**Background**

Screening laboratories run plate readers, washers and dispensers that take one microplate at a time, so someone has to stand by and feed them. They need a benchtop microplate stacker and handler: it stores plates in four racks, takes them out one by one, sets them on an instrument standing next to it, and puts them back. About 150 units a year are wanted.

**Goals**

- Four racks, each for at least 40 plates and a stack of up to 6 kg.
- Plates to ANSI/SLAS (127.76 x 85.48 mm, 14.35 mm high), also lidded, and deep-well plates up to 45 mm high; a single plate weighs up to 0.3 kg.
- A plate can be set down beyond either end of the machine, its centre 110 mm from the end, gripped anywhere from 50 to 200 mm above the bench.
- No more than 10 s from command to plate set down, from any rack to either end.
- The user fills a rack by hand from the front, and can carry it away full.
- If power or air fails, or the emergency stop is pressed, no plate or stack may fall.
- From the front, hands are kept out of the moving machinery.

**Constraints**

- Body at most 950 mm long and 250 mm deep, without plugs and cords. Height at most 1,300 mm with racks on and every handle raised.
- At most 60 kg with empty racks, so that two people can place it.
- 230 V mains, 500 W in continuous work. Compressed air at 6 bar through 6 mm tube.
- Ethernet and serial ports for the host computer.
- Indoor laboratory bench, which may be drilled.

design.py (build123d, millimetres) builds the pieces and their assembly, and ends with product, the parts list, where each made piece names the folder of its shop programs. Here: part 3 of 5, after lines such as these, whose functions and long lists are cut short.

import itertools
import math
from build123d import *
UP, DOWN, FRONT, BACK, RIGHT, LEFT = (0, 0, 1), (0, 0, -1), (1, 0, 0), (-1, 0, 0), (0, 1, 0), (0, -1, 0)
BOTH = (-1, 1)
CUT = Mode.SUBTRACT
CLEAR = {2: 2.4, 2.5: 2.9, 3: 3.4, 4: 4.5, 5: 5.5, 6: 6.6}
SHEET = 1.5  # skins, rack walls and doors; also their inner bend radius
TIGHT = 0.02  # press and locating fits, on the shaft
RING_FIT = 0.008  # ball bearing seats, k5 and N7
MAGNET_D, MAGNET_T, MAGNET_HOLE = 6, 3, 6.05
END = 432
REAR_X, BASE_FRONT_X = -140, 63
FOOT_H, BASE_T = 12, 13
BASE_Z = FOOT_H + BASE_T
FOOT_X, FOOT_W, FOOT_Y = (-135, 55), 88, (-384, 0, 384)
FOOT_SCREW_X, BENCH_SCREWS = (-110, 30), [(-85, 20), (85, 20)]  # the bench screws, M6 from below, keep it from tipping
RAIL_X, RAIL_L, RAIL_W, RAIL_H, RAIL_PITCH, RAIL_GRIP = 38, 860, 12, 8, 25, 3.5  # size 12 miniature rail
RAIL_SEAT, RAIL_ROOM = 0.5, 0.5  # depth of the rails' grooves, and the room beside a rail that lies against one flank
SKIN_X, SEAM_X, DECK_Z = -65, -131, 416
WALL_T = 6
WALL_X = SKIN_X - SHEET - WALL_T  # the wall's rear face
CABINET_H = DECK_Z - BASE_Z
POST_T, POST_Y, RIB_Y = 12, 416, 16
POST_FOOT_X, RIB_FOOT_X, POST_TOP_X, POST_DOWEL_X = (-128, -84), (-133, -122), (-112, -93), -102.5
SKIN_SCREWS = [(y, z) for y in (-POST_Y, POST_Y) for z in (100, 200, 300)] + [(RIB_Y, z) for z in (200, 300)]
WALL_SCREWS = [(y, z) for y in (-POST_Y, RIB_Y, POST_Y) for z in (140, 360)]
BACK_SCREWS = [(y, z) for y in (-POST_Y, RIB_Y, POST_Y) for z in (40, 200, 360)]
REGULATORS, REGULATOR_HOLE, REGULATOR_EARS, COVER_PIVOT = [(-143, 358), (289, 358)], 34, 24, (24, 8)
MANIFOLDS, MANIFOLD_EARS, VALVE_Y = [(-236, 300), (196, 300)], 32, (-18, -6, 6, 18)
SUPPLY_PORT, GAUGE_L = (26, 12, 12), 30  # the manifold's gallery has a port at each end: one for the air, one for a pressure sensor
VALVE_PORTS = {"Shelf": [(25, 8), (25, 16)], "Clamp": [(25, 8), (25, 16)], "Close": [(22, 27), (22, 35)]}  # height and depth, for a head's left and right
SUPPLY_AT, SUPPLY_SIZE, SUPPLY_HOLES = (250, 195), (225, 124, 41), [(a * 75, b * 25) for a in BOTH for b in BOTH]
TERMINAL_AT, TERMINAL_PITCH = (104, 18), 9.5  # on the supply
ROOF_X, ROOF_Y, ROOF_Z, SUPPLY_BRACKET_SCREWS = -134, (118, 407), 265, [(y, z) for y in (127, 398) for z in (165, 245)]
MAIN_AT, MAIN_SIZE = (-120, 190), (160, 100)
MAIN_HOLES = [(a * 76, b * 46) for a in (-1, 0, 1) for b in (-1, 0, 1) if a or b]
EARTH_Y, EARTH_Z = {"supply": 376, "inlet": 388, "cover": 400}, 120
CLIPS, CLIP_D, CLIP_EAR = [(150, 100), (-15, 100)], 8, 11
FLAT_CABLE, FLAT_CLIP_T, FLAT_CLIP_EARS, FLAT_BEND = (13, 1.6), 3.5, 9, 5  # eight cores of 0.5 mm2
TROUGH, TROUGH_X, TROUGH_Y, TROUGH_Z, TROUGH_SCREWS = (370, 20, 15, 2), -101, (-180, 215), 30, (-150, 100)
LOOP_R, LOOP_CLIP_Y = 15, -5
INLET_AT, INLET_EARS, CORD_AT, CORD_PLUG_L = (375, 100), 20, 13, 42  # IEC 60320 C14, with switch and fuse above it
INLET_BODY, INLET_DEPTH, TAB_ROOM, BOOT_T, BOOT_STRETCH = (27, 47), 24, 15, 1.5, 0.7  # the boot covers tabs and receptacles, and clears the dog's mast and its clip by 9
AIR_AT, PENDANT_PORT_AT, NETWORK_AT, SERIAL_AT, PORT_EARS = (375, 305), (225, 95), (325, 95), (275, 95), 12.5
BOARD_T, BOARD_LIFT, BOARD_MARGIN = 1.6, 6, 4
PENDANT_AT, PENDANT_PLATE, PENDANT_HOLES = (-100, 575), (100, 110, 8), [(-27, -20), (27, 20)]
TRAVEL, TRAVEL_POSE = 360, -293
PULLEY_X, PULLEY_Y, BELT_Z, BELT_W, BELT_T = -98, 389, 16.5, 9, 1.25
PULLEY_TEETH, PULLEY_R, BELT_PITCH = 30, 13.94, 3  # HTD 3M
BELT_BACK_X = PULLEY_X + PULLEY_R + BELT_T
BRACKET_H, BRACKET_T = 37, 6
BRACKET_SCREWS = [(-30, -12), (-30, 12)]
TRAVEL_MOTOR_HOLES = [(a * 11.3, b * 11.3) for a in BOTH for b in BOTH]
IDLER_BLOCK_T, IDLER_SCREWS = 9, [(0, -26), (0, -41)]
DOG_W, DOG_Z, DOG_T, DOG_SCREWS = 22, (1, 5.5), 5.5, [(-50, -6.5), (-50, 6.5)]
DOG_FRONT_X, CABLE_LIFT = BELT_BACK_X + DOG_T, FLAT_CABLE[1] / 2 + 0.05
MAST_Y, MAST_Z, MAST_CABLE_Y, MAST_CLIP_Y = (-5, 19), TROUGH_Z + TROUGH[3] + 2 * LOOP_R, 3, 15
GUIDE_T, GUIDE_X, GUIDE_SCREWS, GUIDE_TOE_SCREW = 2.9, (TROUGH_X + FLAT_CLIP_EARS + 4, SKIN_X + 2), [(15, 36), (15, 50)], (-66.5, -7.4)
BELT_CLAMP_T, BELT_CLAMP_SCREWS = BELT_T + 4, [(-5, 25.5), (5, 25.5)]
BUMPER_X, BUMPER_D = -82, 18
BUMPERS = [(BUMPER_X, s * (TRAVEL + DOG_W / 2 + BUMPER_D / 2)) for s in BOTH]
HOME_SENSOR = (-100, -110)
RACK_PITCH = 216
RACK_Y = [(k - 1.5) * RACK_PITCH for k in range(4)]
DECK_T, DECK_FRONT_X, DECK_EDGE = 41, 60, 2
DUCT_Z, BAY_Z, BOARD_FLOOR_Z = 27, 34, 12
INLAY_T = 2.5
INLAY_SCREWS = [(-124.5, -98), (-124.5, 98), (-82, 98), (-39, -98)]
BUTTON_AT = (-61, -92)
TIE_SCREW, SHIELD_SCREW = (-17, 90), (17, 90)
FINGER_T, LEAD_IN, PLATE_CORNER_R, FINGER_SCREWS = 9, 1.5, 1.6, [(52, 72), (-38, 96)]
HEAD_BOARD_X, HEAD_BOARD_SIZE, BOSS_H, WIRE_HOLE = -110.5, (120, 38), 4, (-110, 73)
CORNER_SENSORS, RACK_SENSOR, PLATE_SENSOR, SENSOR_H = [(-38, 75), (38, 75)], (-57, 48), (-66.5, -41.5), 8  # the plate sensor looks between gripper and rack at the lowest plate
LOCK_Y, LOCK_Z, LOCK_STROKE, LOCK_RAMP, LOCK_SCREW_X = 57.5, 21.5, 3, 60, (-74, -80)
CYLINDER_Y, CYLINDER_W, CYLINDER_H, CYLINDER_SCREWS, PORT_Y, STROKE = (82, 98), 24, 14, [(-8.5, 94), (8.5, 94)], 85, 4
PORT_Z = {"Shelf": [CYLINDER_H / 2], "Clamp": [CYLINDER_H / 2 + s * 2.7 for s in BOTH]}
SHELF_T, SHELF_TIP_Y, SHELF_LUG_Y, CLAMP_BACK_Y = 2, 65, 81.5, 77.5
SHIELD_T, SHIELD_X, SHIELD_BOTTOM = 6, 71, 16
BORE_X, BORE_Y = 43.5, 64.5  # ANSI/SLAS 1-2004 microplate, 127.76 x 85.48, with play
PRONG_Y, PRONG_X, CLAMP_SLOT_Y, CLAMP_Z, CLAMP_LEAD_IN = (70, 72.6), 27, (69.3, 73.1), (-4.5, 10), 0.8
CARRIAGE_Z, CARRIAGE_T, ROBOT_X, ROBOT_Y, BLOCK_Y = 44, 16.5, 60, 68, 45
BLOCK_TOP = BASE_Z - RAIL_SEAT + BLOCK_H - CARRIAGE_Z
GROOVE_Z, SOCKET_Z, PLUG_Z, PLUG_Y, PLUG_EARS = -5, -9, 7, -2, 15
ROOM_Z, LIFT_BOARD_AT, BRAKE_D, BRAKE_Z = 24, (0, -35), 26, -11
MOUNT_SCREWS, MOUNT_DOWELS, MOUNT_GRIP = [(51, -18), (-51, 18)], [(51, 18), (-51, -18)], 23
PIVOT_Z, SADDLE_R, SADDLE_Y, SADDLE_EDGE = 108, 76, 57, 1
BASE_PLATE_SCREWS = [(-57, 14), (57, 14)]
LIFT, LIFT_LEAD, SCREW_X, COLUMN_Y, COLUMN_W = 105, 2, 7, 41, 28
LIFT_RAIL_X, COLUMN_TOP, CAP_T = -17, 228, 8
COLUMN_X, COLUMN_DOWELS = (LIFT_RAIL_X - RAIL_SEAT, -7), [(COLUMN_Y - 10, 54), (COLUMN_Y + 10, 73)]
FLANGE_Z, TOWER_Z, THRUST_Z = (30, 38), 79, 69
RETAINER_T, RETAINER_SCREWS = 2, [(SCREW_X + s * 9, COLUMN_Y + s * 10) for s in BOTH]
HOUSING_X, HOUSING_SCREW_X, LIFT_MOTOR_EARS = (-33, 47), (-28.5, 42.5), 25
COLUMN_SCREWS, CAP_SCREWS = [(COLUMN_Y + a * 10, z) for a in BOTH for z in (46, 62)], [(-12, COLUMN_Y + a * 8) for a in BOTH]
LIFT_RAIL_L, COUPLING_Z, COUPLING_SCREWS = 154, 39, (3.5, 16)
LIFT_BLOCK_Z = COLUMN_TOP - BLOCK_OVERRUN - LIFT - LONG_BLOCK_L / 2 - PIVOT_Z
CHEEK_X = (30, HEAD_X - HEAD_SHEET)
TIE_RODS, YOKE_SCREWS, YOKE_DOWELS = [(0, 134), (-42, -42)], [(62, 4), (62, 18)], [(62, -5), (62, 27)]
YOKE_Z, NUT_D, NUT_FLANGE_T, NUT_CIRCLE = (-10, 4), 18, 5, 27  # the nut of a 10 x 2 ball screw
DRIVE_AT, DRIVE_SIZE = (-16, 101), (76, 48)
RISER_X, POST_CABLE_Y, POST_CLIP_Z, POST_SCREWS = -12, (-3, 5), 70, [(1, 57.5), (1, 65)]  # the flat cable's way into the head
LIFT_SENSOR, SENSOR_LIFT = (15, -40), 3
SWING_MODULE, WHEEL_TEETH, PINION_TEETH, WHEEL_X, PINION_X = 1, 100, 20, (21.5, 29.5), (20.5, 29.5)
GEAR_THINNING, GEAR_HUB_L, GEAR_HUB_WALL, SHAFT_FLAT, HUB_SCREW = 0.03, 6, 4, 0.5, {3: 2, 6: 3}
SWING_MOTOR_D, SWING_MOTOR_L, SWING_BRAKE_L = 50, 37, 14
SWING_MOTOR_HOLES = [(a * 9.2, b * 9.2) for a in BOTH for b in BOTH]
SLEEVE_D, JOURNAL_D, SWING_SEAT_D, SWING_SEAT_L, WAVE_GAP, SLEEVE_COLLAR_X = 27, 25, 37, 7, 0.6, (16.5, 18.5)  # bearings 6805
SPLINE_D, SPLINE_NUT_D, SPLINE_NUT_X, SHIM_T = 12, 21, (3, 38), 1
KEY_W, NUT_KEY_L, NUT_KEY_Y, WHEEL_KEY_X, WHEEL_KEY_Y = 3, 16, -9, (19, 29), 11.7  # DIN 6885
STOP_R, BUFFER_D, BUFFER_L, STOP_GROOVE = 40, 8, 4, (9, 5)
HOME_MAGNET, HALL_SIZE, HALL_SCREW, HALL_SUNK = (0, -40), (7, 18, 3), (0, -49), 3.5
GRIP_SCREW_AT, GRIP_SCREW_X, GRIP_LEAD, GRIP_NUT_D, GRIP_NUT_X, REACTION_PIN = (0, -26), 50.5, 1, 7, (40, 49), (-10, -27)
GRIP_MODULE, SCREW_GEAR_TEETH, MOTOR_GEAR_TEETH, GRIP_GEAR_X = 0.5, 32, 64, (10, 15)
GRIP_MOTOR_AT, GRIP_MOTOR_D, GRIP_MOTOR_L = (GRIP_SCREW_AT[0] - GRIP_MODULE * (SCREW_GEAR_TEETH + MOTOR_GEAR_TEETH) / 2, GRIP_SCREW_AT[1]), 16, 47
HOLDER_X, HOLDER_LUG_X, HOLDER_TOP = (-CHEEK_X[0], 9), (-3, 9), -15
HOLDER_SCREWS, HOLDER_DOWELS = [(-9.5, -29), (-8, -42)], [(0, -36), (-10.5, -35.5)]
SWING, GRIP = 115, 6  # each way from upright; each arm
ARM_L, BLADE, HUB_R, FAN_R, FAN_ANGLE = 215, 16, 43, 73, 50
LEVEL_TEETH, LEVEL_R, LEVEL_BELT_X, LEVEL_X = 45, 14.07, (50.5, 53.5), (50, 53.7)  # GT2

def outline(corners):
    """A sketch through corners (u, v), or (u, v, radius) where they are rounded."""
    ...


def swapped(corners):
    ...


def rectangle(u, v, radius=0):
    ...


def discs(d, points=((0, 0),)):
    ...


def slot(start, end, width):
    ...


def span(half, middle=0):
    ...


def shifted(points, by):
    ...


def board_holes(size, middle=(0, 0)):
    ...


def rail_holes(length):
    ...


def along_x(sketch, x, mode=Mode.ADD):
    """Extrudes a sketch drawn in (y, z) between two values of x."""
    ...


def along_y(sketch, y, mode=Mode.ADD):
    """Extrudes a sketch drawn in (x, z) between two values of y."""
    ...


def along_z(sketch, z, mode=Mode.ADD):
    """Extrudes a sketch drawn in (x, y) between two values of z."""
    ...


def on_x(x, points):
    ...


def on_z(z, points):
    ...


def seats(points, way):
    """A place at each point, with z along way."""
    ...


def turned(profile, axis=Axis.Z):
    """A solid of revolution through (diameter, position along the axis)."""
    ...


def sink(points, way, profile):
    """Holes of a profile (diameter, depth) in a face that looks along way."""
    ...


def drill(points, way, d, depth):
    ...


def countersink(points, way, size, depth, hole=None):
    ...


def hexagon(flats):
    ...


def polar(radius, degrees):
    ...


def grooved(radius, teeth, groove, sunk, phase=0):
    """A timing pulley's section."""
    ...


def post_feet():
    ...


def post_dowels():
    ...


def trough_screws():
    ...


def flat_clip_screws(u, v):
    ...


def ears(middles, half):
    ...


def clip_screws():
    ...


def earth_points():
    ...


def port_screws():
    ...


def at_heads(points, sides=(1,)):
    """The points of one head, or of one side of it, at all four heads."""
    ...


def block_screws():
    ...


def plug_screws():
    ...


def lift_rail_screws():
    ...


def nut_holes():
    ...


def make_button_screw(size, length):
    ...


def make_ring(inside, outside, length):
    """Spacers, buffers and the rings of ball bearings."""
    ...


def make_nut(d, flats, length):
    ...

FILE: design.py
def toothed_pulley(hole, hub):
    with BuildPart() as part:
        along_z(grooved(PULLEY_R, PULLEY_TEETH, 1.9, 0.3), span(5))
        for s in BOTH:
            along_z(discs(33), (s * 5, s * 6.5))
        if hub:
            along_z(discs(18), (6.5, 6.5 + hub))
            drill([(9, 0, 6.5 + hub / 2)], FRONT, 3, 9)
        along_z(discs(hole), span(20), CUT)
    return part.part


def make_travel_pulley():
    return toothed_pulley(8, 7)


def make_idler():
    return toothed_pulley(10.05, 0)

def make_idler_axle():
    return turned([(5.2, -7.5), (13, -7.5), (13, -7), (10, -7), (10, 7), (13, 7), (13, 8.5), (5.2, 8.5)])


def make_travel_belt():
    """Teeth left off"""
    with BuildPart() as part:
        along_z(slot((0, -PULLEY_Y), (0, PULLEY_Y), 2 * (PULLEY_R + BELT_T)), span(BELT_W / 2))
        along_z(slot((0, -PULLEY_Y), (0, PULLEY_Y), 2 * PULLEY_R), span(BELT_W / 2), CUT)
    return part.part


def make_level_belt():
    """Teeth left off"""
    with BuildPart() as part:
        along_x(slot((0, 0), (0, ARM_L), 2 * (LEVEL_R + 0.7)), LEVEL_BELT_X)
        along_x(slot((0, 0), (0, ARM_L), 2 * LEVEL_R), LEVEL_BELT_X, CUT)
    return part.part


def make_lift_motor():
    """z = 0 on its flange, the shaft points up and the brake down."""
    end = BRAKE_Z - FLANGE_Z[0]
    with BuildPart() as part:
        add(turned([(0, end), (BRAKE_D, end), (BRAKE_D, -27), (43, -27), (43, 0), (18 - TIGHT, 0), (18 - TIGHT, 2), (5.1, 2), (5.1, -20), (0, -20)]))
        for s in BOTH:
            along_z(slot((s * 12, 0), (s * LIFT_MOTOR_EARS, 0), 9), (-3, 0))
            drill([(s * LIFT_MOTOR_EARS, 0, 0)], UP, CLEAR[3], 3)
    return part.part


def make_coupling():
    with BuildPart() as part:
        add(make_ring(5, 14, 20))
        drill([(0, -7, z) for z in COUPLING_SCREWS], LEFT, 3, 7)
    return part.part


def make_ball_screw():
    """z = 0 on the shoulder that bears on the thrust bearings."""
    top = COLUMN_TOP + 1 - TOWER_Z
    with BuildPart() as part:
        add(turned([(0, -28), (5, -28), (5, -16), (6, -16), (6, 0), (8.5, 0), (8.5, 1), (10, 1), (10, top - 3), (6.8, top - 3), (6.8, top), (5 + RING_FIT, top), (5 + RING_FIT, top + 5), (0, top + 5)]))
        along_z(rectangle(span(5), (-5, SHAFT_FLAT - 2.5)), (-28, -20), CUT)
    return part.part


def make_ball_nut():
    """z = 0 on its flange."""
    with BuildPart() as part:
        along_z(discs(35), (-NUT_FLANGE_T, 0))
        along_z(rectangle(span(11), span(20)), (-NUT_FLANGE_T, 0), Mode.INTERSECT)
        along_z(discs(NUT_D - TIGHT), (0, 23))
        along_z(discs(10), (-NUT_FLANGE_T, 23), CUT)
        drill(on_z(0, nut_holes()), UP, CLEAR[4], NUT_FLANGE_T)
    return part.part


def make_swing_motor():
    """z = 0 on its face, the shaft points up and the brake down. The gearbox lies inside the stator."""
    back, end = -SWING_MOTOR_L, -SWING_MOTOR_L - SWING_BRAKE_L
    with BuildPart() as part:
        add(turned([(0, end), (BRAKE_D, end), (BRAKE_D, back), (SWING_MOTOR_D, back), (SWING_MOTOR_D, 0), (16 - TIGHT, 0), (16 - TIGHT, 2), (6.1, 2), (6.1, -12), (0, -12)]))
        drill(on_z(0, SWING_MOTOR_HOLES), UP, 3, 7)
    return part.part


def make_grip_motor():
    return turned([(0, -GRIP_MOTOR_L), (GRIP_MOTOR_D - TIGHT, -GRIP_MOTOR_L), (GRIP_MOTOR_D - TIGHT, 0), (3.1, 0), (3.1, -8), (0, -8)])


def make_sensor():
    """z = 0 on its seat; it looks along +x."""
    with BuildPart() as part:
        along_z(rectangle((-6, 9.6), span(3)), (0, SENSOR_H))
        along_x(discs(4, [(0, SENSOR_H / 2)]), (9.6, 10))
        sink([(0, 0, SENSOR_H)], UP, [(4.8, 0), (4.8, 2.7), (2.7, 2.7), (2.7, SENSOR_H)])
    return part.part


def make_hall_switch():
    """In its place in the front cheek. It senses through its flat side, at the end away from the screw."""
    (width, length, t), seat = HALL_SIZE, CHEEK_X[0] + HALL_SUNK
    with BuildPart() as part:
        along_x(rectangle(span(width / 2), (HOME_MAGNET[1] + 4 - length, HOME_MAGNET[1] + 4), 1), (seat - t, seat))
        countersink(on_x(seat - t, [HALL_SCREW]), BACK, 2, t)
    return part.part


def make_cylinder(ports):
    """z = 0 on its underside; the rod's hexagon keeps it from turning."""
    with BuildPart() as part:
        along_x(rectangle(CYLINDER_Y, (0, CYLINDER_H)), span(CYLINDER_W / 2))
        chamfer(part.edges().filter_by(Axis.X).group_by(Axis.Y)[0], 1)
        along_y(Pos(0, CYLINDER_H / 2) * hexagon(5.06), (CYLINDER_Y[0], CYLINDER_Y[1] - 2), CUT)
        drill(on_z(CYLINDER_H, CYLINDER_SCREWS), UP, 3.3, CYLINDER_H)
        drill([(-CYLINDER_W / 2, PORT_Y, z) for z in ports], BACK, 3, 4)
    return part.part


def make_barb():
    """z = 0 on its seal."""
    with BuildPart() as part:
        add(turned([(1.2, -3), (3, -3), (3, 0), (2, 0), (2, 4.5), (2.4, 4.5), (1.8, 6.5), (1.2, 6.5)]))
        along_z(hexagon(4.5), (0, 2.5))
        along_z(discs(1.2), (0, 2.5), CUT)
    return part.part


def make_rod(tip):
    with BuildPart() as part:
        along_y(Pos(0, CYLINDER_H / 2) * hexagon(5), (tip, tip + CYLINDER_Y[1] - 2 - SHELF_LUG_Y))
        drill([(0, tip, CYLINDER_H / 2)], LEFT, 3, 7)
    return part.part


def lock_section(play=0):
    """A flat keeps the pin from turning."""
    with BuildSketch() as sketch:
        Circle(2 + play)
        add(rectangle((1.5 + play, 3), span(3)), mode=CUT)
    return sketch.sketch


def make_lock_solenoid():
    """The origin lies on the pin's axis, at the rack's axis."""
    roof = DUCT_Z - LOCK_Z
    with BuildPart() as part:
        along_x(rectangle(span(5.5), span(roof)), (-70, -50))
        along_z(rectangle((-84, -70), span(5.5)), (roof - 2, roof))
        along_x(lock_section(0.03), (-66, -50), CUT)
        drill([(x, 0, roof) for x in LOCK_SCREW_X], UP, CLEAR[2.5], 2)
    return part.part


def make_lock_pin():
    """The rack's foot pushes it back by its ramp; its square underside locks."""
    tip = -BORE_X - 0.3
    with BuildPart() as part:
        along_x(lock_section(), (LOCK_STROKE - 66, tip))
        along_y(outline([(tip, -2), (tip, 2), (tip - 4 / math.tan(math.radians(LOCK_RAMP)), 2)]), span(2), CUT)
    return part.part


def make_release_button():
    return turned([(0, -26), (14, -26), (14, -15), (16, -15), (16, 0), (18, 0), (18, 0.6), (14.5, 0.6), (14.5, 1.6), (0, 1.6)])


def make_light_ring():
    return turned([(14.5, 0.6), (18, 0.6), (17, 1.5), (14.5, 1.5)])


def make_power_supply():
    """z = 0 on its base, terminals at +x."""
    half, side, top = SUPPLY_SIZE[0] / 2, SUPPLY_SIZE[1] / 2, SUPPLY_SIZE[2]
    with BuildPart() as part:
        along_y(outline([(-half, 0), (half, 0), (half, TERMINAL_AT[1]), (half - 17, TERMINAL_AT[1]), (half - 17, top), (-half, top)]), span(side))
        drill(on_z(0, SUPPLY_HOLES), DOWN, 4, 5)
        drill([(TERMINAL_AT[0], TERMINAL_PITCH * k, TERMINAL_AT[1]) for k in range(-4, 5)], UP, 6, 2)
        along_z(Sketch([slot((x, -40), (x, 40), 4) for x in range(-18, 81, 12)]), (top - 1, top), CUT)
        drill([(-65, 0, top)], UP, 60, 2)  # its fan
    return part.part


def flange(half, width, t):
    """A bought part's foot, with a hole in each ear."""
    with BuildPart() as part:
        along_z(rectangle(span(half + 5), span(width / 2), 3), (0, t))
        drill([(s * half, 0, t) for s in BOTH], UP, CLEAR[4], t)
    return part.part


def make_regulator():
    with BuildPart() as part:
        add(flange(REGULATOR_EARS, 36, 3))
        along_z(discs(26), (-5, 25))
        along_z(hexagon(4), (-5, 0), CUT)  # set by a key from the front
        along_z(rectangle(span(15), span(15), 3), (25, 55))
        for s in BOTH:
            drill([(s * 15, 0, 40)], (s, 0, 0), 6.1, 6)
    return part.part


def make_manifold():
    """Each head has a valve for its shelves and one for its clamps."""
    x, y, z = SUPPLY_PORT
    with BuildPart() as part:
        add(flange(MANIFOLD_EARS, 50, 3))
        along_z(rectangle(span(x), span(25)), (3, 22))
        for k, place in enumerate(VALVE_Y):
            along_z(rectangle(span(5, -place), (-30, 22), 1), (22, 42))
            drill([(-place, *port) for line in (("Clamp", "Close") if k % 2 else ("Shelf",)) for port in VALVE_PORTS[line]], RIGHT, 3.3, 5)
        drill([(-x, y, z)], BACK, 6.1, 6)
        drill([(x, y, z)], FRONT, 5, 6)
    return part.part


def make_pressure_sensor():
    """z = 0 on its seal."""
    with BuildPart() as part:
        add(turned([(1.5, -4), (5, -4), (5, 0), (11.5, 0), (11.5, GAUGE_L - 5), (6, GAUGE_L), (0, GAUGE_L), (0, 2), (1.5, 2)]))
        along_z(hexagon(12), (2, 8))
    return part.part


def panel_port(body, face, half, behind):
    """z = 0 on the panel's outside."""
    with BuildPart() as part:
        along_z(rectangle(span(body[0] / 2), span(body[1] / 2), 2), (-behind, 0))
        along_z(rectangle(span(face[0] / 2), span(face[1] / 2), 2), (0, 3))
        along_z(slot((-half, 0), (half, 0), 8), (0, 3))
        countersink([(s * half, 0, 3) for s in BOTH], UP, 3, 3)
    return part.part


def mains_socket():
    """IEC 60320 C13 and C14: the outline, and the three pins."""
    return outline([(-12, 6), (12, 6), (12, 17), (7, 22), (-7, 22), (-12, 17)]), Sketch([rectangle(span(1, x), span(2, y)) for x, y in ((-7, 12), (0, 16), (7, 12))])


def make_mains_inlet():
    socket, pins = mains_socket()
    with BuildPart() as part:
        add(panel_port(INLET_BODY, (31, 51.5), INLET_EARS, INLET_DEPTH))
        along_z(socket, (-13, 3), CUT)
        along_z(pins, (-13, 0))
        along_z(rectangle(span(10), (-21, -8), 1), (3, 6))
    return part.part


def make_inlet_boot():
    """In the inlet's frame. It is stretched over the body, and the wires leave by its snout."""
    (u, v), end = [size / 2 for size in INLET_BODY], -INLET_DEPTH - TAB_ROOM
    snout = lambda extra: slot((-7, end + TAB_ROOM / 2), (7, end + TAB_ROOM / 2), 5 + 2 * extra)
    with BuildPart() as part:
        along_z(rectangle(span(u + BOOT_T), span(v + BOOT_T), 2 + BOOT_T), (end - BOOT_T, -SHEET))
        along_y(snout(BOOT_T), (-v - 8, -v))
        along_z(rectangle(span(u - BOOT_STRETCH), span(v - BOOT_STRETCH), 2), (end, -SHEET), CUT)
        along_y(snout(0), (-v - 8, 0), CUT)
    return part.part


def make_mains_plug():
    socket, pins = mains_socket()
    with BuildPart() as part:
        along_z(socket, (-13, 3))
        along_z(pins, (-13, 0.5), CUT)
        along_z(rectangle(span(15), span(12, CORD_AT), 4), (3, 23))
        with Locations((0, CORD_AT)):
            add(turned([(0, 23), (15, 23), (11, CORD_PLUG_L), (0, CORD_PLUG_L)]))
    return part.part


def make_network_port():
    with BuildPart() as part:
        add(panel_port((16.6, 15.6), (18.6, 18), PORT_EARS, 20))
        along_z(rectangle(span(6), span(4.2)), (-10, 3), CUT)
    return part.part


def make_serial_port():
    """D-sub 9, IEC 60807; z = 0 on the panel's outside."""
    with BuildPart() as part:
        along_z(rectangle(span(9.65), span(5.35), 2), (-12, 0))
        along_z(rectangle(span(15.4), span(6.25), 1), (0, 1))
        along_z(outline([(-7, -4, 2), (7, -4, 2), (8.4, 4, 2), (-8.4, 4, 2)]), (1, 7))
        drill([(s * PORT_EARS, 0, 1) for s in BOTH], UP, 3.1, 1)
    return part.part


def make_standoff(d, flats, length, stud):
    """Male and female; z = 0 on the face round its stud."""
    with BuildPart() as part:
        along_z(hexagon(flats), (0, length))
        along_z(discs(d), (-stud, 0))
        drill([(0, 0, length)], UP, d, min(length - 0.8, 8))
    return part.part


def make_bulkhead(hole):
    """Air coupling or round socket, M12 x 1."""
    return turned([(hole, -16), (12, -16), (12, 0), (16, 0), (16, 3), (13, 3), (13, 8), (hole, 8)])


def make_air_tee():
    """Its stem goes into the air inlet."""
    with BuildPart() as part:
        add(turned([(0, -30), (12, -30), (12, -16), (6.1, -16), (6.1, -6), (0, -6)]))
        along_x(discs(11, [(0, -24)]), (0, 12))
        along_y(discs(11, [(0, -24)]), (0, 12))
    return part.part


def make_pendant_plug():
    return turned([(0, -2), (8, -2), (8, 8), (14, 8), (14, 26), (8, 38), (0, 38)])


def connector(height):
    """Half of the blind-mate pair between carriage and robot; z = 0 on its seat."""
    with BuildPart() as part:
        along_z(rectangle(span(PLUG_EARS + 4), span(5), 2), (0, 3))
        along_z(rectangle(span(11), span(5), 2), (3, height))
        drill([(s * PLUG_EARS, 0, 3) for s in BOTH], UP, CLEAR[3], 3)
    return part.part


def make_carriage_socket():
    with BuildPart() as part:
        add(connector(8))
        along_z(rectangle(span(9.1), span(3.1), 1.5), (3, 8), CUT)
    return part.part


def make_robot_plug():
    with BuildPart() as part:
        add(connector(PLUG_Z - SOCKET_Z - 8.2))
        along_z(rectangle(span(9), span(3), 1.5), (3, PLUG_Z - SOCKET_Z - 3.5))
    return part.part


def stop_arch():
    """The box rises into the lid on the gland's side, and opposite it."""
    with BuildSketch() as sketch:
        add(discs(48, [(0, 11)]))
        add(rectangle(span(34), (27, 53)), mode=Mode.INTERSECT)
    return sketch.sketch


def make_stop_box():
    with BuildPart() as part:
        along_z(rectangle(span(34), span(34), 7), (0, 27))
        along_x(Pos(0, 13.5) * hexagon(22), (-39, -34))  # M20 gland
        along_x(discs(20, [(0, 13.5)]), (-59, -39))
        along_z(rectangle(span(31.5), span(31.5), 4.5), (2.5, 27), CUT)
        drill(on_z(0, PENDANT_HOLES), DOWN, CLEAR[4], 2.5)
        for s in BOTH:
            along_x(stop_arch(), (s * 31.5, s * 34))
    return part.part


def make_stop_lid():
    """With its two captive screws."""
    with BuildPart() as part:
        along_z(rectangle(span(34), span(34), 7), (27, 53))
        fillet(part.faces().sort_by(Axis.Z)[-1].edges(), 3)
        for s in BOTH:
            along_x(stop_arch(), (s * 31.5, s * 34), CUT)
            drill([(s * 26, s * 26, 53)], UP, 8, 3)
            add(Pos(s * 26, s * 26, 50) * make_button_screw(4, 10))
    return part.part


def make_stop_button():
    return turned([(0, 53), (29.5, 53), (29.5, 64), (24, 64), (24, 73), (40, 78), (40, 86), (32, 91), (0, 92)])


def make_travel_bumper():
    return turned([(4.2, 0), (BUMPER_D, 0), (BUMPER_D, 9), (7.2, 9), (7.2, 5), (4.2, 5)])


def make_earth_terminal():
    with BuildPart() as part:
        along_z(discs(9), (0, 1))
        along_z(rectangle(span(2.5), (0, 16)), (0, 1))
        along_y(rectangle(span(2.5), (0, 4.5), 1), (8, 16))
        drill([(0, 0, 1)], UP, 4.3, 1)
    return part.part


def make_p_clip():
    """z = 0 on its seat; the cables run along y."""
    loop = [(0, CLIP_D / 2 + 1.2)]
    with BuildPart() as part:
        along_y(discs(CLIP_D + 2.4, loop), span(5))
        along_y(rectangle((0, CLIP_EAR + 5), (0, 2.4)), span(5))
        along_y(discs(CLIP_D, loop), span(5), CUT)
        drill([(CLIP_EAR, 0, 2.4)], UP, 4.4, 2.4)
    return part.part


def make_flat_cable_clip():
    """z = 0 on its seat; the cable runs along y."""
    with BuildPart() as part:
        along_z(rectangle(span(FLAT_CLIP_EARS + 3), span(4), 1), (0, FLAT_CLIP_T))
        along_y(rectangle(span(FLAT_CABLE[0] / 2 + 0.2), (0, FLAT_CABLE[1] + 0.1)), span(4), CUT)
        drill(on_z(FLAT_CLIP_T, flat_clip_screws(0, 0)), UP, 3.2, FLAT_CLIP_T)
    return part.part


def make_lock_nut():
    with BuildPart() as part:
        add(make_nut(3, 5.5, 2.4))
        add(Pos(0, 0, 2.4) * make_ring(3, 5.2, 1.6))
    return part.part


def make_inner_ring(size):
    inside, race, _, width = BEARINGS[size]
    return make_ring(inside, race, width)


def make_outer_ring(size):
    _, race, outside, width = BEARINGS[size]
    return make_ring(race + 0.4, outside, width)


# ---------------------------------------------------------------- Where each copy goes, in the order of assembly

HERE = Location()
BASE, DECK = Pos(0, 0, BASE_Z), Pos(0, 0, DECK_Z)
CARRIAGE = Pos(0, TRAVEL_POSE, CARRIAGE_Z)
HEAD = CARRIAGE * Pos(0, 0, PIVOT_Z)
DRUM = HEAD * Rot(X=-SWING)
WRIST = HEAD * Pos(0, *polar(ARM_L, 90 - SWING))
ACROSS, TURNED = Rot(Y=90), Rot(Z=180)
LIFT_BOARD = Pos(*LIFT_BOARD_AT, ROOM_Z - BOARD_LIFT) * Rot(X=180)
SWING_BOARD = Plane((CHEEK_X[0] - BOARD_LIFT, *DRIVE_AT), x_dir=LEFT, z_dir=BACK).location
ARMS = {"front": HERE, "rear": TURNED}
ON_WALL = Plane((0, 0, 0), x_dir=RIGHT, z_dir=BACK).location * Rot(Z=180)  # x to the left, y up, z to the rear
BEARINGS = {"6805": (25, 28.8, 37, 7), "6802": (15, 17.9, 24, 5), "688": (8, 10.6, 16, 5), "696": (6, 8.9, 15, 5), "686": (6, 8.2, 13, 5), "685": (5, 6.9, 11, 5)}
PLACES, BODIES, ORDER = {}, {"frame": []}, []
JOINS, JOINTS, STOPS, COUPLES, LOOPS, DRIVES, LIMBS, FOLLOWERS, SPRINGS, CABLES = ([] for _ in range(10))


class Bench:
    """Records copies, the body that each moves with, and the steps that put them there. Places and ways are given in the bench's frame."""

    def __init__(self, steps, frame=HERE, body="frame"):
        self.steps, self.frame, self.body = steps, frame, body

    def at(self, frame=None, body=None):
        return Bench(self.steps, frame or self.frame, body or self.body)

    def aside(self):
        return Bench([], self.frame, self.body)

    def point(self, point):
        return [round(v, 3) for v in (self.frame * Pos(point)).position]

    def way(self, way):
        return [round(v, 4) for v in Vector(self.point(way)) - Vector(self.point((0, 0, 0)))]

    def copy(self, piece, place, body=None):
        PLACES.setdefault(piece, []).append(self.frame * place)
        BODIES.setdefault(body or self.body, []).append(name := f"{piece}-{len(PLACES[piece])}")
        return name

    def step(self, names, way, travel):
        self.steps.append({"put": names, **({"from": self.way(way), "travel": travel} if way else {})})
        return names

    def put(self, piece, place=HERE, way=None, travel=60, join=None):
        name = self.step([self.copy(piece, place)], way, travel)[0]
        if join:
            JOINS.append([name, *join])
        return name

    def put_all(self, piece, places, way, travel=60):
        return self.step([self.copy(piece, place) for place in places], way, travel)

    def unit(self, parts, place=HERE, way=None, travel=60, turn=0):
        """The fixed and the moving part of a bought unit, each with its body."""
        return self.step([self.copy(piece, place * Rot(Z=k * turn), body) for k, (piece, body) in enumerate(parts.items())], way, travel)

    def wind(self, piece, place):
        """An endless belt is looped over its wheels while it is slack, which the order calls wound"""
        self.steps.append({"put": [name := self.copy(piece, place)], "in_place": "wound"})
        return name

    def bearing(self, size, place, way, inner_body, outer_body, shaft=None, housing=None, joins=("press", "press")):
        rings = self.unit({f"Bearing {size} inner ring": inner_body, f"Bearing {size} outer ring": outer_body}, place, way)
        JOINS.extend([ring, seat, join] for ring, seat, join in zip(rings, (shaft, housing), joins) if seat)
        return rings

    def screws(self, kind, size, length, points, way):
        return self.put_all(f"{kind} screw M{size}x{length}", seats(points, way), way, length + 10)

    def dowels(self, size, points, way, into, source=None):
        """Pressed in; they stand on the points and reach along way."""
        return [self.put(f"Dowel {size}", place, source or way, 30, (into, "press")) for place in seats(points, way)]

    def flat_clip(self, at, way):
        """Its screws lie along x."""
        clip = Plane(at, x_dir=FRONT, z_dir=way)
        self.put("Flat cable clip", clip.location, way, 20)
        self.screws("Button", 3, 8, [clip.from_local_coords(point) for point in on_z(FLAT_CLIP_T, flat_clip_screws(0, 0))], way)

    def take(self, name, other, way, travel=60):
        """Puts in what was built aside."""
        self.steps.append({"group": name, "steps": other.steps})
        self.step(["@" + name], way, travel)

    def joint(self, name, kind, on, at, axis, reach=None, **words):
        JOINTS.append({"name": name, "type": kind, "on": on, "moves": words.pop("moves", name), "at": self.point(at), "axis": self.way(axis), **({"range": reach} if reach else {}), **words})


def stop(joint, at, *between):
    STOPS.append({"joint": joint, "at": at, "between": list(between)})


def drive(joint, by, rated, peak, speed, **words):
    DRIVES.append({"joint": joint, "by": by, "rated": rated, "peak": peak, "speed": speed, **words})


def mesh_angle(line, wheel_angle, wheel_teeth, teeth):
    """The angle of a gear that meshes with a wheel, when it lies from the wheel in the direction line."""
    return line + 180 + 180 / teeth + (line - wheel_angle) * wheel_teeth / teeth


def on_wall(middle, lift=0):
    return Pos(WALL_X - lift, *middle) * ON_WALL


def on_back(middle):
    return Pos(REAR_X, *middle) * ON_WALL


def fit_base(bench):
    bench.dowels("4x16", on_z(-8, post_dowels()), UP, bench.put("Base plate"))
    for post, point in zip(bench.put_all("End post", [Pos(0, s * POST_Y) for s in BOTH], UP), post_dowels()):
        bench.dowels("4x16", on_z(CABINET_H - 8, [point]), UP, post)
    bench.put("Middle post", Pos(0, RIB_Y), UP)
    bench.screws("Cap", 5, 16, on_z(6 - BASE_T, post_feet()), DOWN)
    bench.put_all("Foot", [Pos(sum(FOOT_X) / 2, y, -BASE_Z) * Rot(Z=180 if y > 0 else 0) for y in FOOT_Y], DOWN)
    bench.screws("Cap", 5, 12, [(x, y, 6 - BASE_Z) for x in FOOT_SCREW_X for y in FOOT_Y], DOWN)
    bench.put_all("Travel rail", [Pos(s * RAIL_X, 0, -RAIL_SEAT) for s in BOTH], UP)
    bench.screws("Cap", 3, 8, [(s * RAIL_X, y, RAIL_GRIP - RAIL_SEAT) for s in BOTH for y in rail_holes(RAIL_L)], UP)
    bumpers = bench.put_all("Travel bumper", [Pos(*point) for point in BUMPERS], UP)
    bench.screws("Cap", 4, 12, on_z(5, BUMPERS), UP)
    bench.put("Sensor", Pos(*HOME_SENSOR), UP)
    bench.screws("Cap", 2.5, 10, on_z(SENSOR_H - 2.7, [HOME_SENSOR]), UP)
    return bumpers


def fit_carriage(bench):
    slide, low = bench.at(CARRIAGE, "carriage"), BASE_Z - CARRIAGE_Z
    for y in (BLOCK_Y, -BLOCK_Y):
        slide.put_all("Travel block", [Pos(s * RAIL_X, y, low - RAIL_SEAT) for s in BOTH], LEFT, 260)
    dog = slide.put("Drive dog", Pos(0, 0, low), UP)
    slide.put("Cable guide", Pos(0, 0, low), UP, 80)
    slide.screws("Sunk", 3, 8, [(DOG_FRONT_X + GUIDE_T, y, z + low) for y, z in GUIDE_SCREWS], FRONT)
    slide.screws("Sunk", 2, 6, on_z(DOG_Z[1] + GUIDE_T + low, [GUIDE_TOE_SCREW]), UP)
    slide.put("Carriage", way=UP)
    slide.screws("Cap", 3, 6, on_z(BLOCK_TOP + 2.8, block_screws()), UP)
    slide.screws("Sunk", 3, 12, on_z(GROOVE_Z, DOG_SCREWS), UP)
    slide.dowels("4x16", on_z(-9, MOUNT_DOWELS), UP, "Carriage-1")
    slide.put("Carriage socket", Pos(0, PLUG_Y, SOCKET_Z), UP)
    slide.screws("Cap", 3, 8, on_z(SOCKET_Z + 3, plug_screws()), UP)
    return dog


def fit_travel(bench, bumpers, dog):
    motor = bench.at(BASE * Pos(PULLEY_X, -PULLEY_Y)).aside()
    motor.put("Motor bracket")
    servo = motor.unit({"Travel servo": "frame", "Travel servo shaft": "travel pulley"}, Pos(0, 0, BRACKET_H), UP, turn=180)
    motor.screws("Button", 3, 12, on_z(BRACKET_H - BRACKET_T, TRAVEL_MOTOR_HOLES), DOWN)
    pulley = motor.at(body="travel pulley").put("Travel pulley", Pos(0, 0, BELT_Z), DOWN)
    motor.at(body="travel pulley").screws("Set", 3, 5, [(9 - SHAFT_FLAT, 0, BELT_Z + 10)], FRONT)
    bench.take("travel motor", motor, UP)
    bench.at(motor.frame).screws("Cap", 5, 35, on_z(BRACKET_H - 10, BRACKET_SCREWS), UP)
    motor.joint("travel pulley", "hinge", "frame", (0, 0, BELT_Z), UP)

    end = bench.at(BASE * Pos(PULLEY_X, PULLEY_Y))
    end.put("Idler block", way=UP)
    end.screws("Cap", 4, 16, on_z(IDLER_BLOCK_T, IDLER_SCREWS), UP)
    _, idler = end.unit({"Idler axle": "frame", "Idler": "idler"}, Pos(0, 0, BELT_Z), UP)
    end.put("Washer M5", Pos(0, 0, BELT_Z + 8.5), UP)
    end.screws("Button", 5, 25, [(0, 0, BELT_Z + 9.5)], UP)
    end.joint("idler", "hinge", "frame", (0, 0, BELT_Z), UP)

    slide, low = bench.at(CARRIAGE, "carriage"), BASE_Z - CARRIAGE_Z
    belt = bench.wind("Travel belt", Pos(PULLEY_X, 0, BELT_Z))
    slide.put("Belt clamp", Pos(BELT_BACK_X, 0, low))
    slide.steps[-1]["path"] = [[0, 0, 22], [0, 50, 0], [0, 0, 60]]
    slide.screws("Button", 3, 10, [(BELT_BACK_X - BELT_CLAMP_T, y, z + low) for y, z in BELT_CLAMP_SCREWS], BACK)
    bench.flat_clip((TROUGH_X, LOOP_CLIP_Y, 0), UP)
    slide.flat_clip((TROUGH_X, MAST_CLIP_Y, MAST_Z + low), UP)
    bench.put_all("Standoff M3x30", [Pos(*point) for point in trough_screws()], UP, 45)
    for y, way in zip(TROUGH_Y, (BACK, UP)):
        bench.put("Cable trough", Pos(TROUGH_X, y, TROUGH_Z) * Rot(Z=90), way)
    bench.screws("Sunk", 3, 8, on_z(TROUGH_Z + TROUGH[3], trough_screws()), UP)

    ends = [-TRAVEL - TRAVEL_POSE, TRAVEL - TRAVEL_POSE]
    slide.joint("travel", "slide", "frame", (0, 0, 0), RIGHT, ends, moves="carriage")
    for at, bumper in zip(ends, bumpers):
        stop("travel", at, dog, bumper)
    COUPLES.append({"follows": "travel pulley", "drive": "travel", "ratio": 360 / (BELT_PITCH * PULLEY_TEETH), "between": [pulley, dog], "belt": belt})
    COUPLES.append({"follows": "idler", "drive": "travel pulley", "between": [idler, pulley], "belt": belt})
    drive("travel", servo, 60, 100, 500)  # 0.32 N m x 3 x 0.9 on a pitch radius of 14.3; the peak is the plug's 10 A


def fit_wall(bench):
    wall = bench.aside()
    wall.put("Wall")
    wall.put_all("Regulator", [on_wall(point) for point in REGULATORS], BACK)
    wall.put_all("Valve manifold", [on_wall(point) for point in MANIFOLDS], BACK)
    wall.screws("Cap", 4, 8, on_x(WALL_X - 3, ears(REGULATORS, REGULATOR_EARS) + ears(MANIFOLDS, MANIFOLD_EARS)), BACK)
    wall.put_all("Pressure sensor", [on_wall(point) * Pos(SUPPLY_PORT) * ACROSS * Rot(Z=90) for point in MANIFOLDS], LEFT, 20)
    supply = bench.aside()
    supply.put("Supply bracket")
    supply.put("Power supply", on_wall(SUPPLY_AT, SHEET) * TURNED, BACK, 80)
    supply.screws("Button", 4, 5, on_x(WALL_X, shifted(SUPPLY_HOLES, SUPPLY_AT)), FRONT)
    wall.take("supply", supply, BACK)
    wall.screws("Cap", 4, 6, on_x(WALL_X - SHEET, SUPPLY_BRACKET_SCREWS), BACK)
    wall.put_all("Earth terminal", [on_wall(point) for point in earth_points()], BACK)
    wall.put_all("Spring washer M4", [on_wall(point, 1) for point in earth_points()], BACK)
    wall.screws("Cap", 4, 6, on_x(WALL_X - 1.5, earth_points()), BACK)
    wall.put_all("P-clip", [on_wall(point) * Rot(Z=-90) for point in CLIPS], BACK)
    wall.screws("Button", 4, 8, on_x(WALL_X - 2.4, clip_screws()), BACK)
    holes = shifted(MAIN_HOLES, MAIN_AT)
    wall.put_all("Board spacer", [on_wall(point) for point in holes], BACK)
    wall.put("Main board", on_wall(MAIN_AT, BOARD_LIFT), BACK)
    wall.screws("Cap", 3, 12, on_x(WALL_X - BOARD_LIFT - BOARD_T, holes), BACK)
    bench.take("wall", wall, UP, 420)
    bench.screws("Sunk", 4, 16, on_x(WALL_X + WALL_T, WALL_SCREWS), FRONT)
    bench.put("Front skin", way=UP, travel=420)
    bench.screws("Button", 4, 16, on_x(SKIN_X, SKIN_SCREWS), FRONT)
    bench.put_all("Regulator cover", [Pos(SKIN_X, *point) for point in REGULATORS], FRONT, 20)
    bench.screws("Button", 3, 8, on_x(SKIN_X + SHEET, shifted(REGULATORS, COVER_PIVOT)), FRONT)

def fit_back(bench):
    back = bench.aside()
    cover, inside = back.put("Back cover"), Plane((REAR_X + SHEET, EARTH_Y["cover"], EARTH_Z), x_dir=RIGHT, z_dir=FRONT).location
    back.put("Earth stud", inside * Pos(0, 0, -SHEET), BACK, join=(cover, "press"))
    for piece, height in (("Earth terminal", 0), ("Spring washer M4", 1), ("Nut M4", 1.5)):
        back.put(piece, inside * Pos(0, 0, height), FRONT)
    inlet = back.put("Mains inlet", on_back(INLET_AT) * TURNED, BACK)
    for piece, point in (("Network port", NETWORK_AT), ("Serial port", SERIAL_AT), ("Air inlet", AIR_AT), ("Pendant socket", PENDANT_PORT_AT)):
        back.put(piece, on_back(point), BACK)
    back.screws("Sunk", 3, 10, on_x(REAR_X - 3, port_screws()), BACK)
    back.put_all("Lock nut M3", [Plane(point, x_dir=UP, z_dir=FRONT).location for point in on_x(REAR_X + SHEET, port_screws())], FRONT, 20)
    back.put("Inlet boot", on_back(INLET_AT) * TURNED, FRONT, join=(inlet, "press"))
    back.put_all("Jack post", [on_back(point) * Pos(0, 0, 1) for point in ears([SERIAL_AT], PORT_EARS)], BACK, 20)
    back.put_all("Jack nut", [Plane(point, x_dir=UP, z_dir=FRONT).location for point in on_x(REAR_X + SHEET, ears([SERIAL_AT], PORT_EARS))], FRONT, 20)
    back.put_all("Nut M12x1", seats(on_x(REAR_X + SHEET, [AIR_AT, PENDANT_PORT_AT]), FRONT), FRONT)
    back.put("Air tee", on_back(AIR_AT), FRONT, join=("Air inlet-1", "press"))  # the fitting's collet holds it
    bench.take("back", back, BACK)
    bench.screws("Button", 4, 10, on_x(REAR_X, BACK_SCREWS), BACK)
    bench.put("Pendant plug", on_back(PENDANT_PORT_AT), BACK, join=("Pendant socket-1", "press"))  # its coupling ring holds it
    bench.put("Mains plug", on_back(INLET_AT) * TURNED, BACK, join=(inlet, "press"))  # its contacts grip the pins
    pendant = bench.at(Pos(*PENDANT_AT)).aside()
    pendant.put("Pendant plate")
    pendant.put("Stop box", Pos(0, 0, PENDANT_PLATE[2]), UP)
    pendant.screws("Cap", 4, 10, on_z(PENDANT_PLATE[2] + 2.5, PENDANT_HOLES), UP)
    pendant.unit(dict.fromkeys(("Stop lid", "Stop button")), Pos(0, 0, PENDANT_PLATE[2]), UP)  # the button's stroke is left out
    bench.take("pendant", pendant, UP)


def head_sides(k):
    """The two sides of head k, each with a frame in which it is the +y side."""
    return {f"{k + 1} left": DECK * Pos(0, RACK_Y[k]) * TURNED, f"{k + 1} right": DECK * Pos(0, RACK_Y[k])}


def fit_finger(bench, sides):
    """On a finger plate: the shelf's cylinder, and on top of it the clamp's. Those on a head's left are turned over, so that all ports look to the rear."""
    clamps = {}
    for side, frame in sides.items():
        over = Pos(0, 0, CYLINDER_H) * Rot(Y=180) if "left" in side else HERE
        for name, level, head_y, screw, way in (("Shelf", 0, SHELF_LUG_Y - SHELF_T, ("Button", 3, 8), LEFT), ("Clamp", CYLINDER_H, CLAMP_SLOT_Y[1], ("Sunk", 3, 10), RIGHT)):
            body = f"{name.lower()} {side}"
            group = Bench([], frame * Pos(0, 0, level), body)
            cylinder = group.unit({f"{name} cylinder": "frame", f"{name} rod": body}, over)
            for z in PORT_Z[name]:
                group.at(group.frame * over, "frame").put("Barb", Plane((-CYLINDER_W / 2, PORT_Y, z), x_dir=RIGHT, z_dir=BACK).location, BACK, 20)
            clamps[side] = group.put(name, Pos(0, 0, CYLINDER_H / 2 if level else 0), LEFT)
            group.screws(*screw, [(0, head_y, CYLINDER_H / 2)], LEFT)
            bench.take(body, group, UP)
            group.joint(body, "slide", "frame", (0, CYLINDER_Y[0], CYLINDER_H / 2), way, [0, STROKE])
            if level:
                drive(body, cylinder, 52, 55, 50)
            else:
                drive(body, cylinder, 27, 31, 50)  # 6 bar on the rod's side of bore 10, less the spring's 7 N
        bench.at(frame).screws("Cap", 3, 35, on_z(2 * CYLINDER_H, CYLINDER_SCREWS), UP)
    return clamps


def fit_deck(bench):
    deck, clamps = bench.at(DECK).aside(), {}
    deck.put("Deck")
    hanging = Rot(X=180)
    corners = [Pos(x, y + s * v, SENSOR_H) * Rot(Z=-90 * s) * hanging for y in RACK_Y for s in BOTH for x, v in CORNER_SENSORS]
    walls = [Pos(point) * hanging for point in on_z(DUCT_Z, at_heads([PLATE_SENSOR]) + at_heads([RACK_SENSOR], BOTH))]
    deck.put_all("Sensor", corners + walls, DOWN)
    deck.screws("Cap", 2.5, 10, [place.position - Vector(0, 0, SENSOR_H - 2.7) for place in corners + walls], DOWN)
    for k, y in enumerate(RACK_Y, 1):
        lock = deck.unit({"Lock solenoid": "frame", "Lock pin": f"lock {k}"}, Pos(0, y + LOCK_Y, LOCK_Z), DOWN)
        deck.joint(f"lock {k}", "slide", "frame", (-50, y + LOCK_Y, LOCK_Z), BACK, [0, LOCK_STROKE])
        drive(f"lock {k}", lock, 2, 4, 100)
    deck.screws("Cap", 2.5, 6, on_z(DUCT_Z - 2, at_heads([(x, LOCK_Y) for x in LOCK_SCREW_X])), DOWN)
    for k, piece in enumerate(["Left", "Middle", "Middle", "Middle", "Right"]):
        finger = deck.aside()
        finger.put(f"{piece} finger plate", Pos(0, k * RACK_PITCH - END))
        clamps |= fit_finger(finger, {side: frame for side, frame in (head_sides(k % 4) | head_sides((k - 1) % 4)).items() if side in (f"{k} right", f"{k + 1} left")})
        deck.take(f"finger {k + 1}", finger, DOWN)
    deck.screws("Sunk", 4, 16, on_z(-FINGER_T, at_heads(FINGER_SCREWS, BOTH)), DOWN)
    deck.screws("Sunk", 5, 50, on_z(DECK_T, at_heads([TIE_SCREW], BOTH)), UP)
    deck.put_all("Head board", [Pos(HEAD_BOARD_X, y, BOARD_FLOOR_Z + BOSS_H) * Rot(Z=90) for y in RACK_Y], UP)
    deck.screws("Cap", 3, 6, on_z(BOARD_FLOOR_Z + BOSS_H + BOARD_T, at_heads(swapped(board_holes(HEAD_BOARD_SIZE, (0, HEAD_BOARD_X))))), UP)
    bench.take("deck", deck, UP)
    top = bench.at(DECK)
    top.screws("Cap", 5, 30, [(x, y, 20) for x in POST_TOP_X for y in (-POST_Y, RIB_Y, POST_Y)], UP)
    for k, y in enumerate(RACK_Y, 1):
        inlay = bench.at(DECK * Pos(0, y, DECK_T)).aside()
        inlay.put("Inlay")
        JOINS.append([*inlay.unit(dict.fromkeys(("Release button", "Light ring")), Pos(*BUTTON_AT), UP), "press"])  # sold as one; its stroke is left out
        inlay.put("Nut M16x1", Pos(*BUTTON_AT, -INLAY_T) * hanging, DOWN)
        bench.take(f"inlay {k}", inlay, UP)
    top.screws("Sunk", 3, 8, on_z(DECK_T, at_heads(INLAY_SCREWS)), UP)
    return clamps


def fit_shield(bench):
    shield = bench.aside()
    shield.put("Shield top", Pos(0, 0, DECK_T))
    shield.put("Shield", way=DOWN, join=("Shield top-1", "glue"))
    bench.take("shield", shield, UP, 480)
    bench.screws("Sunk", 4, 12, on_z(DECK_T + SHIELD_T, at_heads([SHIELD_SCREW], BOTH)), UP)


def fit_lift(robot):
    """Base, housing, ball screw, motor, column and rail."""
    robot.put("Robot base")
    for turn in ARMS.values():
        facing = robot.at(CARRIAGE * turn)
        facing.put("Base face", Pos(ROBOT_X, 0), FRONT)
        facing.screws("Sunk", 2.5, 6, on_x(ROBOT_X, BASE_PLATE_SCREWS), FRONT)
    robot.put("Robot plug", Pos(0, PLUG_Y, PLUG_Z) * Rot(X=180), DOWN)
    robot.screws("Cap", 3, 8, on_z(PLUG_Z - 3, plug_screws()), DOWN)
    holes = on_z(ROOM_Z - BOARD_LIFT, board_holes(DRIVE_SIZE, LIFT_BOARD_AT))
    robot.put_all("Board spacer", [Pos(point) for point in holes], DOWN)
    robot.put("Drive board", LIFT_BOARD, DOWN)
    robot.screws("Cap", 3, 12, [(x, y, z - BOARD_T) for x, y, z in holes], DOWN)
    tower = robot.aside()
    housing = tower.put("Lift housing")
    tower.dowels("3x12", on_x(COLUMN_X[1] + 6, COLUMN_DOWELS), BACK, housing)
    tower.put("Column", way=BACK)
    tower.screws("Cap", 4, 16, on_x(COLUMN_X[0], COLUMN_SCREWS), BACK)
    for z in (THRUST_Z, THRUST_Z + 5):
        tower.bearing("696", Pos(SCREW_X, COLUMN_Y, z), UP, "lift screw", "carriage", housing=housing)
    retainer = tower.put("Retainer plate", Pos(0, 0, TOWER_Z), UP)
    tower.screws("Button", 2.5, 6, on_z(TOWER_Z + RETAINER_T, RETAINER_SCREWS), UP)
    bumper = tower.put("Lift bumper", Pos(SCREW_X, COLUMN_Y, TOWER_Z + RETAINER_T), UP, join=(retainer, "glue"))
    robot.take("tower", tower, UP)
    robot.screws("Cap", 4, 16, [(x, COLUMN_Y, FLANGE_Z[1]) for x in HOUSING_SCREW_X], UP)
    axis = CARRIAGE * Pos(SCREW_X, COLUMN_Y)
    spindle = Bench([], axis, "lift screw")
    screw = spindle.copy("Ball screw", Pos(0, 0, TOWER_Z))
    nut = spindle.copy("Ball nut", Pos(0, 0, PIVOT_Z + YOKE_Z[0]), "head")
    spindle.step([screw, nut], None, 0)
    spindle.at(HEAD, "head").put("Nut yoke", way=UP, travel=160)
    spindle.at(body="head").screws("Cap", 4, 12, on_z(PIVOT_Z + YOKE_Z[0] - NUT_FLANGE_T, nut_holes()), DOWN)
    top_bumper = spindle.at(body="head").put("Upper lift bumper", Pos(0, 0, PIVOT_Z + YOKE_Z[1]), UP, 160, ("Nut yoke-1", "glue"))
    spindle.bearing("685", Pos(0, 0, COLUMN_TOP + 1), UP, "lift screw", "carriage", screw, "Column cap-1", ("press", "glue"))
    robot.take("spindle", spindle, UP)
    below = robot.at(axis)
    for piece, z in (("Shim ring", THRUST_Z - 1), ("Nut M6x0.75", THRUST_Z - 4), ("Coupling", COUPLING_Z)):
        below.at(body="lift screw").put(piece, Pos(0, 0, z), DOWN, 80)
    servo = below.unit({"Lift servo": "carriage", "Lift servo shaft": "lift screw"}, Pos(0, 0, FLANGE_Z[0]), DOWN, turn=90)
    below.screws("Cap", 3, 10, [(s * LIFT_MOTOR_EARS, 0, FLANGE_Z[0] - 3) for s in BOTH], DOWN)
    below.at(body="lift screw").screws("Set", 3, 4, [(0, SHAFT_FLAT - 6.5, COUPLING_Z + z) for z in COUPLING_SCREWS], LEFT)
    upright = Plane((LIFT_RAIL_X, COLUMN_Y, 0), x_dir=LEFT, z_dir=BACK).location
    robot.put("Lift rail", Pos(0, 0, COLUMN_TOP - LIFT_RAIL_L / 2) * upright, BACK)
    robot.screws("Cap", 3, 8, on_x(LIFT_RAIL_X - RAIL_GRIP, lift_rail_screws()), BACK)
    robot.at(body="head").put("Lift block", Pos(0, 0, PIVOT_Z + LIFT_BLOCK_Z) * upright, UP, 180)
    cap = robot.put("Column cap", Pos(0, 0, COLUMN_TOP), UP)
    robot.screws("Cap", 3, 10, on_z(COLUMN_TOP + CAP_T - 3.2, CAP_SCREWS), UP)
    robot.flat_clip((RISER_X, COLUMN_Y - COLUMN_W / 2, COLUMN_TOP + CAP_T / 2), LEFT)
    below.joint("lift", "slide", "carriage", (0, 0, PIVOT_Z), UP, [0, LIFT], moves="head")
    below.joint("lift screw", "hinge", "carriage", (0, 0, TOWER_Z), UP)
    stop("lift", 0, nut, bumper)
    stop("lift", LIFT, top_bumper, cap)
    COUPLES.append({"follows": "lift screw", "drive": "lift", "ratio": -360 / LIFT_LEAD, "between": [screw, nut], "unit": True})
    drive("lift", servo, 320, 450, 150, brake=True)  # 0.12 N m on a lead of 2, 85 % efficient; head, arms and a full stack weigh 100 N, or 0.03 N m at the brake


def lock_gear(bench, turn, x, shaft):
    bench.at(bench.frame * Rot(X=turn)).screws("Set", HUB_SCREW[shaft], GEAR_HUB_WALL, [(x[1] + GEAR_HUB_L / 2, 0, shaft / 2 - SHAFT_FLAT + GEAR_HUB_WALL)], UP)


def fit_cheek(bench, s):
    """A cheek with the dowels for the yoke and the pin that holds a shoulder pulley."""
    name, (inner, outer) = bench.put(f"{'Front' if s > 0 else 'Rear'} cheek"), CHEEK_X
    bench.dowels("4x16", on_x(s * (outer - 0.5), YOKE_DOWELS), (-s, 0, 0), name)
    bench.dowels("4x20", [(s * (inner + 0.5), s * REACTION_PIN[0], REACTION_PIN[1])], (s, 0, 0), name)
    return name


def build_grip_drive():
    """The holder with the grip screw and its motor. The collar and the gear hold the screw between its bearings."""
    grip, turn = Bench([], HEAD, "head"), mesh_angle(180, 0, SCREW_GEAR_TEETH, MOTOR_GEAR_TEETH)
    holder = grip.put("Grip motor holder")
    spindle, output = grip.at(HEAD * Pos(0, *GRIP_SCREW_AT), "grip screw"), grip.at(HEAD * Pos(0, *GRIP_MOTOR_AT), "grip motor")
    ring, _ = spindle.bearing("686", Pos(HOLDER_X[0], 0) * ACROSS, BACK, "grip screw", "head", housing=holder)
    screw = spindle.put("Grip screw", way=BACK, travel=100, join=(ring, "press"))
    spindle.bearing("686", Pos(HOLDER_X[1] - 5, 0) * ACROSS, FRONT, "grip screw", "head", screw, holder)
    spindle.put("Shim ring", Pos(HOLDER_X[1], 0) * ACROSS, FRONT)
    small = spindle.put("Screw gear", way=FRONT)
    lock_gear(spindle, 0, GRIP_GEAR_X, 6)
    gearmotor = output.unit({"Grip gearmotor": "head", "Grip gearmotor shaft": "grip motor"}, Pos(HOLDER_X[1], 0) * ACROSS, FRONT, 70, turn)
    grip.screws("Set", 3, 3, [(sum(HOLDER_LUG_X) / 2, GRIP_MOTOR_AT[0], HOLDER_TOP)], UP)
    large = output.put("Motor gear", Rot(X=turn), FRONT)
    lock_gear(output, turn, GRIP_GEAR_X, 3)
    spindle.joint("grip screw", "hinge", "head", (0, 0, 0), FRONT)
    output.joint("grip motor", "hinge", "head", (GRIP_GEAR_X[0], 0, 0), FRONT)
    COUPLES.append({"follows": "grip screw", "drive": "grip", "ratio": 360 / GRIP_LEAD, "between": [screw, "Right-hand nut-1"], "unit": True})
    COUPLES.append({"follows": "rear grip", "drive": "grip screw", "ratio": GRIP_LEAD / 360, "between": ["Left-hand nut-1", screw], "unit": True})
    COUPLES.append({"follows": "grip motor", "drive": "grip screw", "ratio": -SCREW_GEAR_TEETH / MOTOR_GEAR_TEETH, "between": [large, small]})
    drive("grip", gearmotor, 40, 80, 5)  # 0.09 N m x 32 / 64 on two self-locking threads of lead 1, 30 % efficient; the arms slide on balls
    return grip


def build_rear_cheek():
    rear, inner = Bench([], HEAD, "head"), -CHEEK_X[0]
    name = fit_cheek(rear, -1)
    rear.dowels("3x12", on_x(inner - 6, HOLDER_DOWELS), FRONT, name)
    rear.bearing("6805", Pos(inner - SWING_SEAT_L, 0) * ACROSS, FRONT, "sleeve", "head", "Sleeve-1", name)
    rear.take("grip drive", build_grip_drive(), FRONT)
    rear.put("Cable post", way=FRONT)
    rear.screws("Cap", 3, 10, on_x(inner - 5, HOLDER_SCREWS + POST_SCREWS), BACK)
    rear.flat_clip((RISER_X, POST_CABLE_Y[1], POST_CLIP_Z), RIGHT)
    rear.put("Sensor spacer", seats(on_x(inner, [LIFT_SENSOR]), FRONT)[0], FRONT)
    rear.put("Sensor", Plane((inner + SENSOR_LIFT, *LIFT_SENSOR), x_dir=RIGHT, z_dir=FRONT).location, FRONT)  # sees the rail's lower end
    rear.screws("Cap", 2.5, 16, on_x(inner + SENSOR_LIFT + SENSOR_H - 2.7, [LIFT_SENSOR]), FRONT)
    rear.put_all("Standoff M4x60", seats(on_x(inner, TIE_RODS), FRONT), FRONT)
    rear.screws("Cap", 4, 12, on_x(inner - 4, TIE_RODS), BACK)
    return rear


def build_drum():
    """The sleeve with the splines' nuts, the swing wheel and its stop."""
    drum = Bench([], DRUM, "sleeve")
    sleeve, nuts = drum.put("Sleeve"), []
    for s in BOTH[::-1]:
        end = drum.at(DRUM * Rot(Y=90 - 90 * s))
        nuts.append(end.put("Spline nut", way=FRONT, join=(sleeve, "press")))
        end.put("Key 3x16", Pos(sum(SPLINE_NUT_X) / 2, NUT_KEY_Y - KEY_W) * Rot(X=-90), LEFT, 20, (sleeve, "glue"))
    drum.put("Key 3x10", Pos(sum(WHEEL_KEY_X) / 2, WHEEL_KEY_Y) * Rot(X=-90), RIGHT, 20)
    wheel = drum.put("Swing wheel", way=FRONT, join=(sleeve, "press"))
    drum.put("Magnet", Pos(WHEEL_X[1] - MAGNET_T, *HOME_MAGNET) * ACROSS, FRONT, join=(wheel, "glue"))  # its pole faces the Hall switch
    pin, = drum.dowels("4x12", [(WHEEL_X[1] - 7, 0, STOP_R)], FRONT, wheel)
    buffer = drum.put("Swing buffer", Pos(CHEEK_X[0] + 0.3, 0, STOP_R) * ACROSS, FRONT, 20, (pin, "glue"))
    drum.bearing("6805", Pos(CHEEK_X[0], 0) * ACROSS, FRONT, "sleeve", "head", sleeve)
    drum.joint("swing", "hinge", "head", (0, 0, 0), FRONT, [0, 2 * SWING], moves="sleeve")
    for at in (0, 2 * SWING):
        stop("swing", at, buffer, "Front cheek-1")
    return drum, wheel, nuts
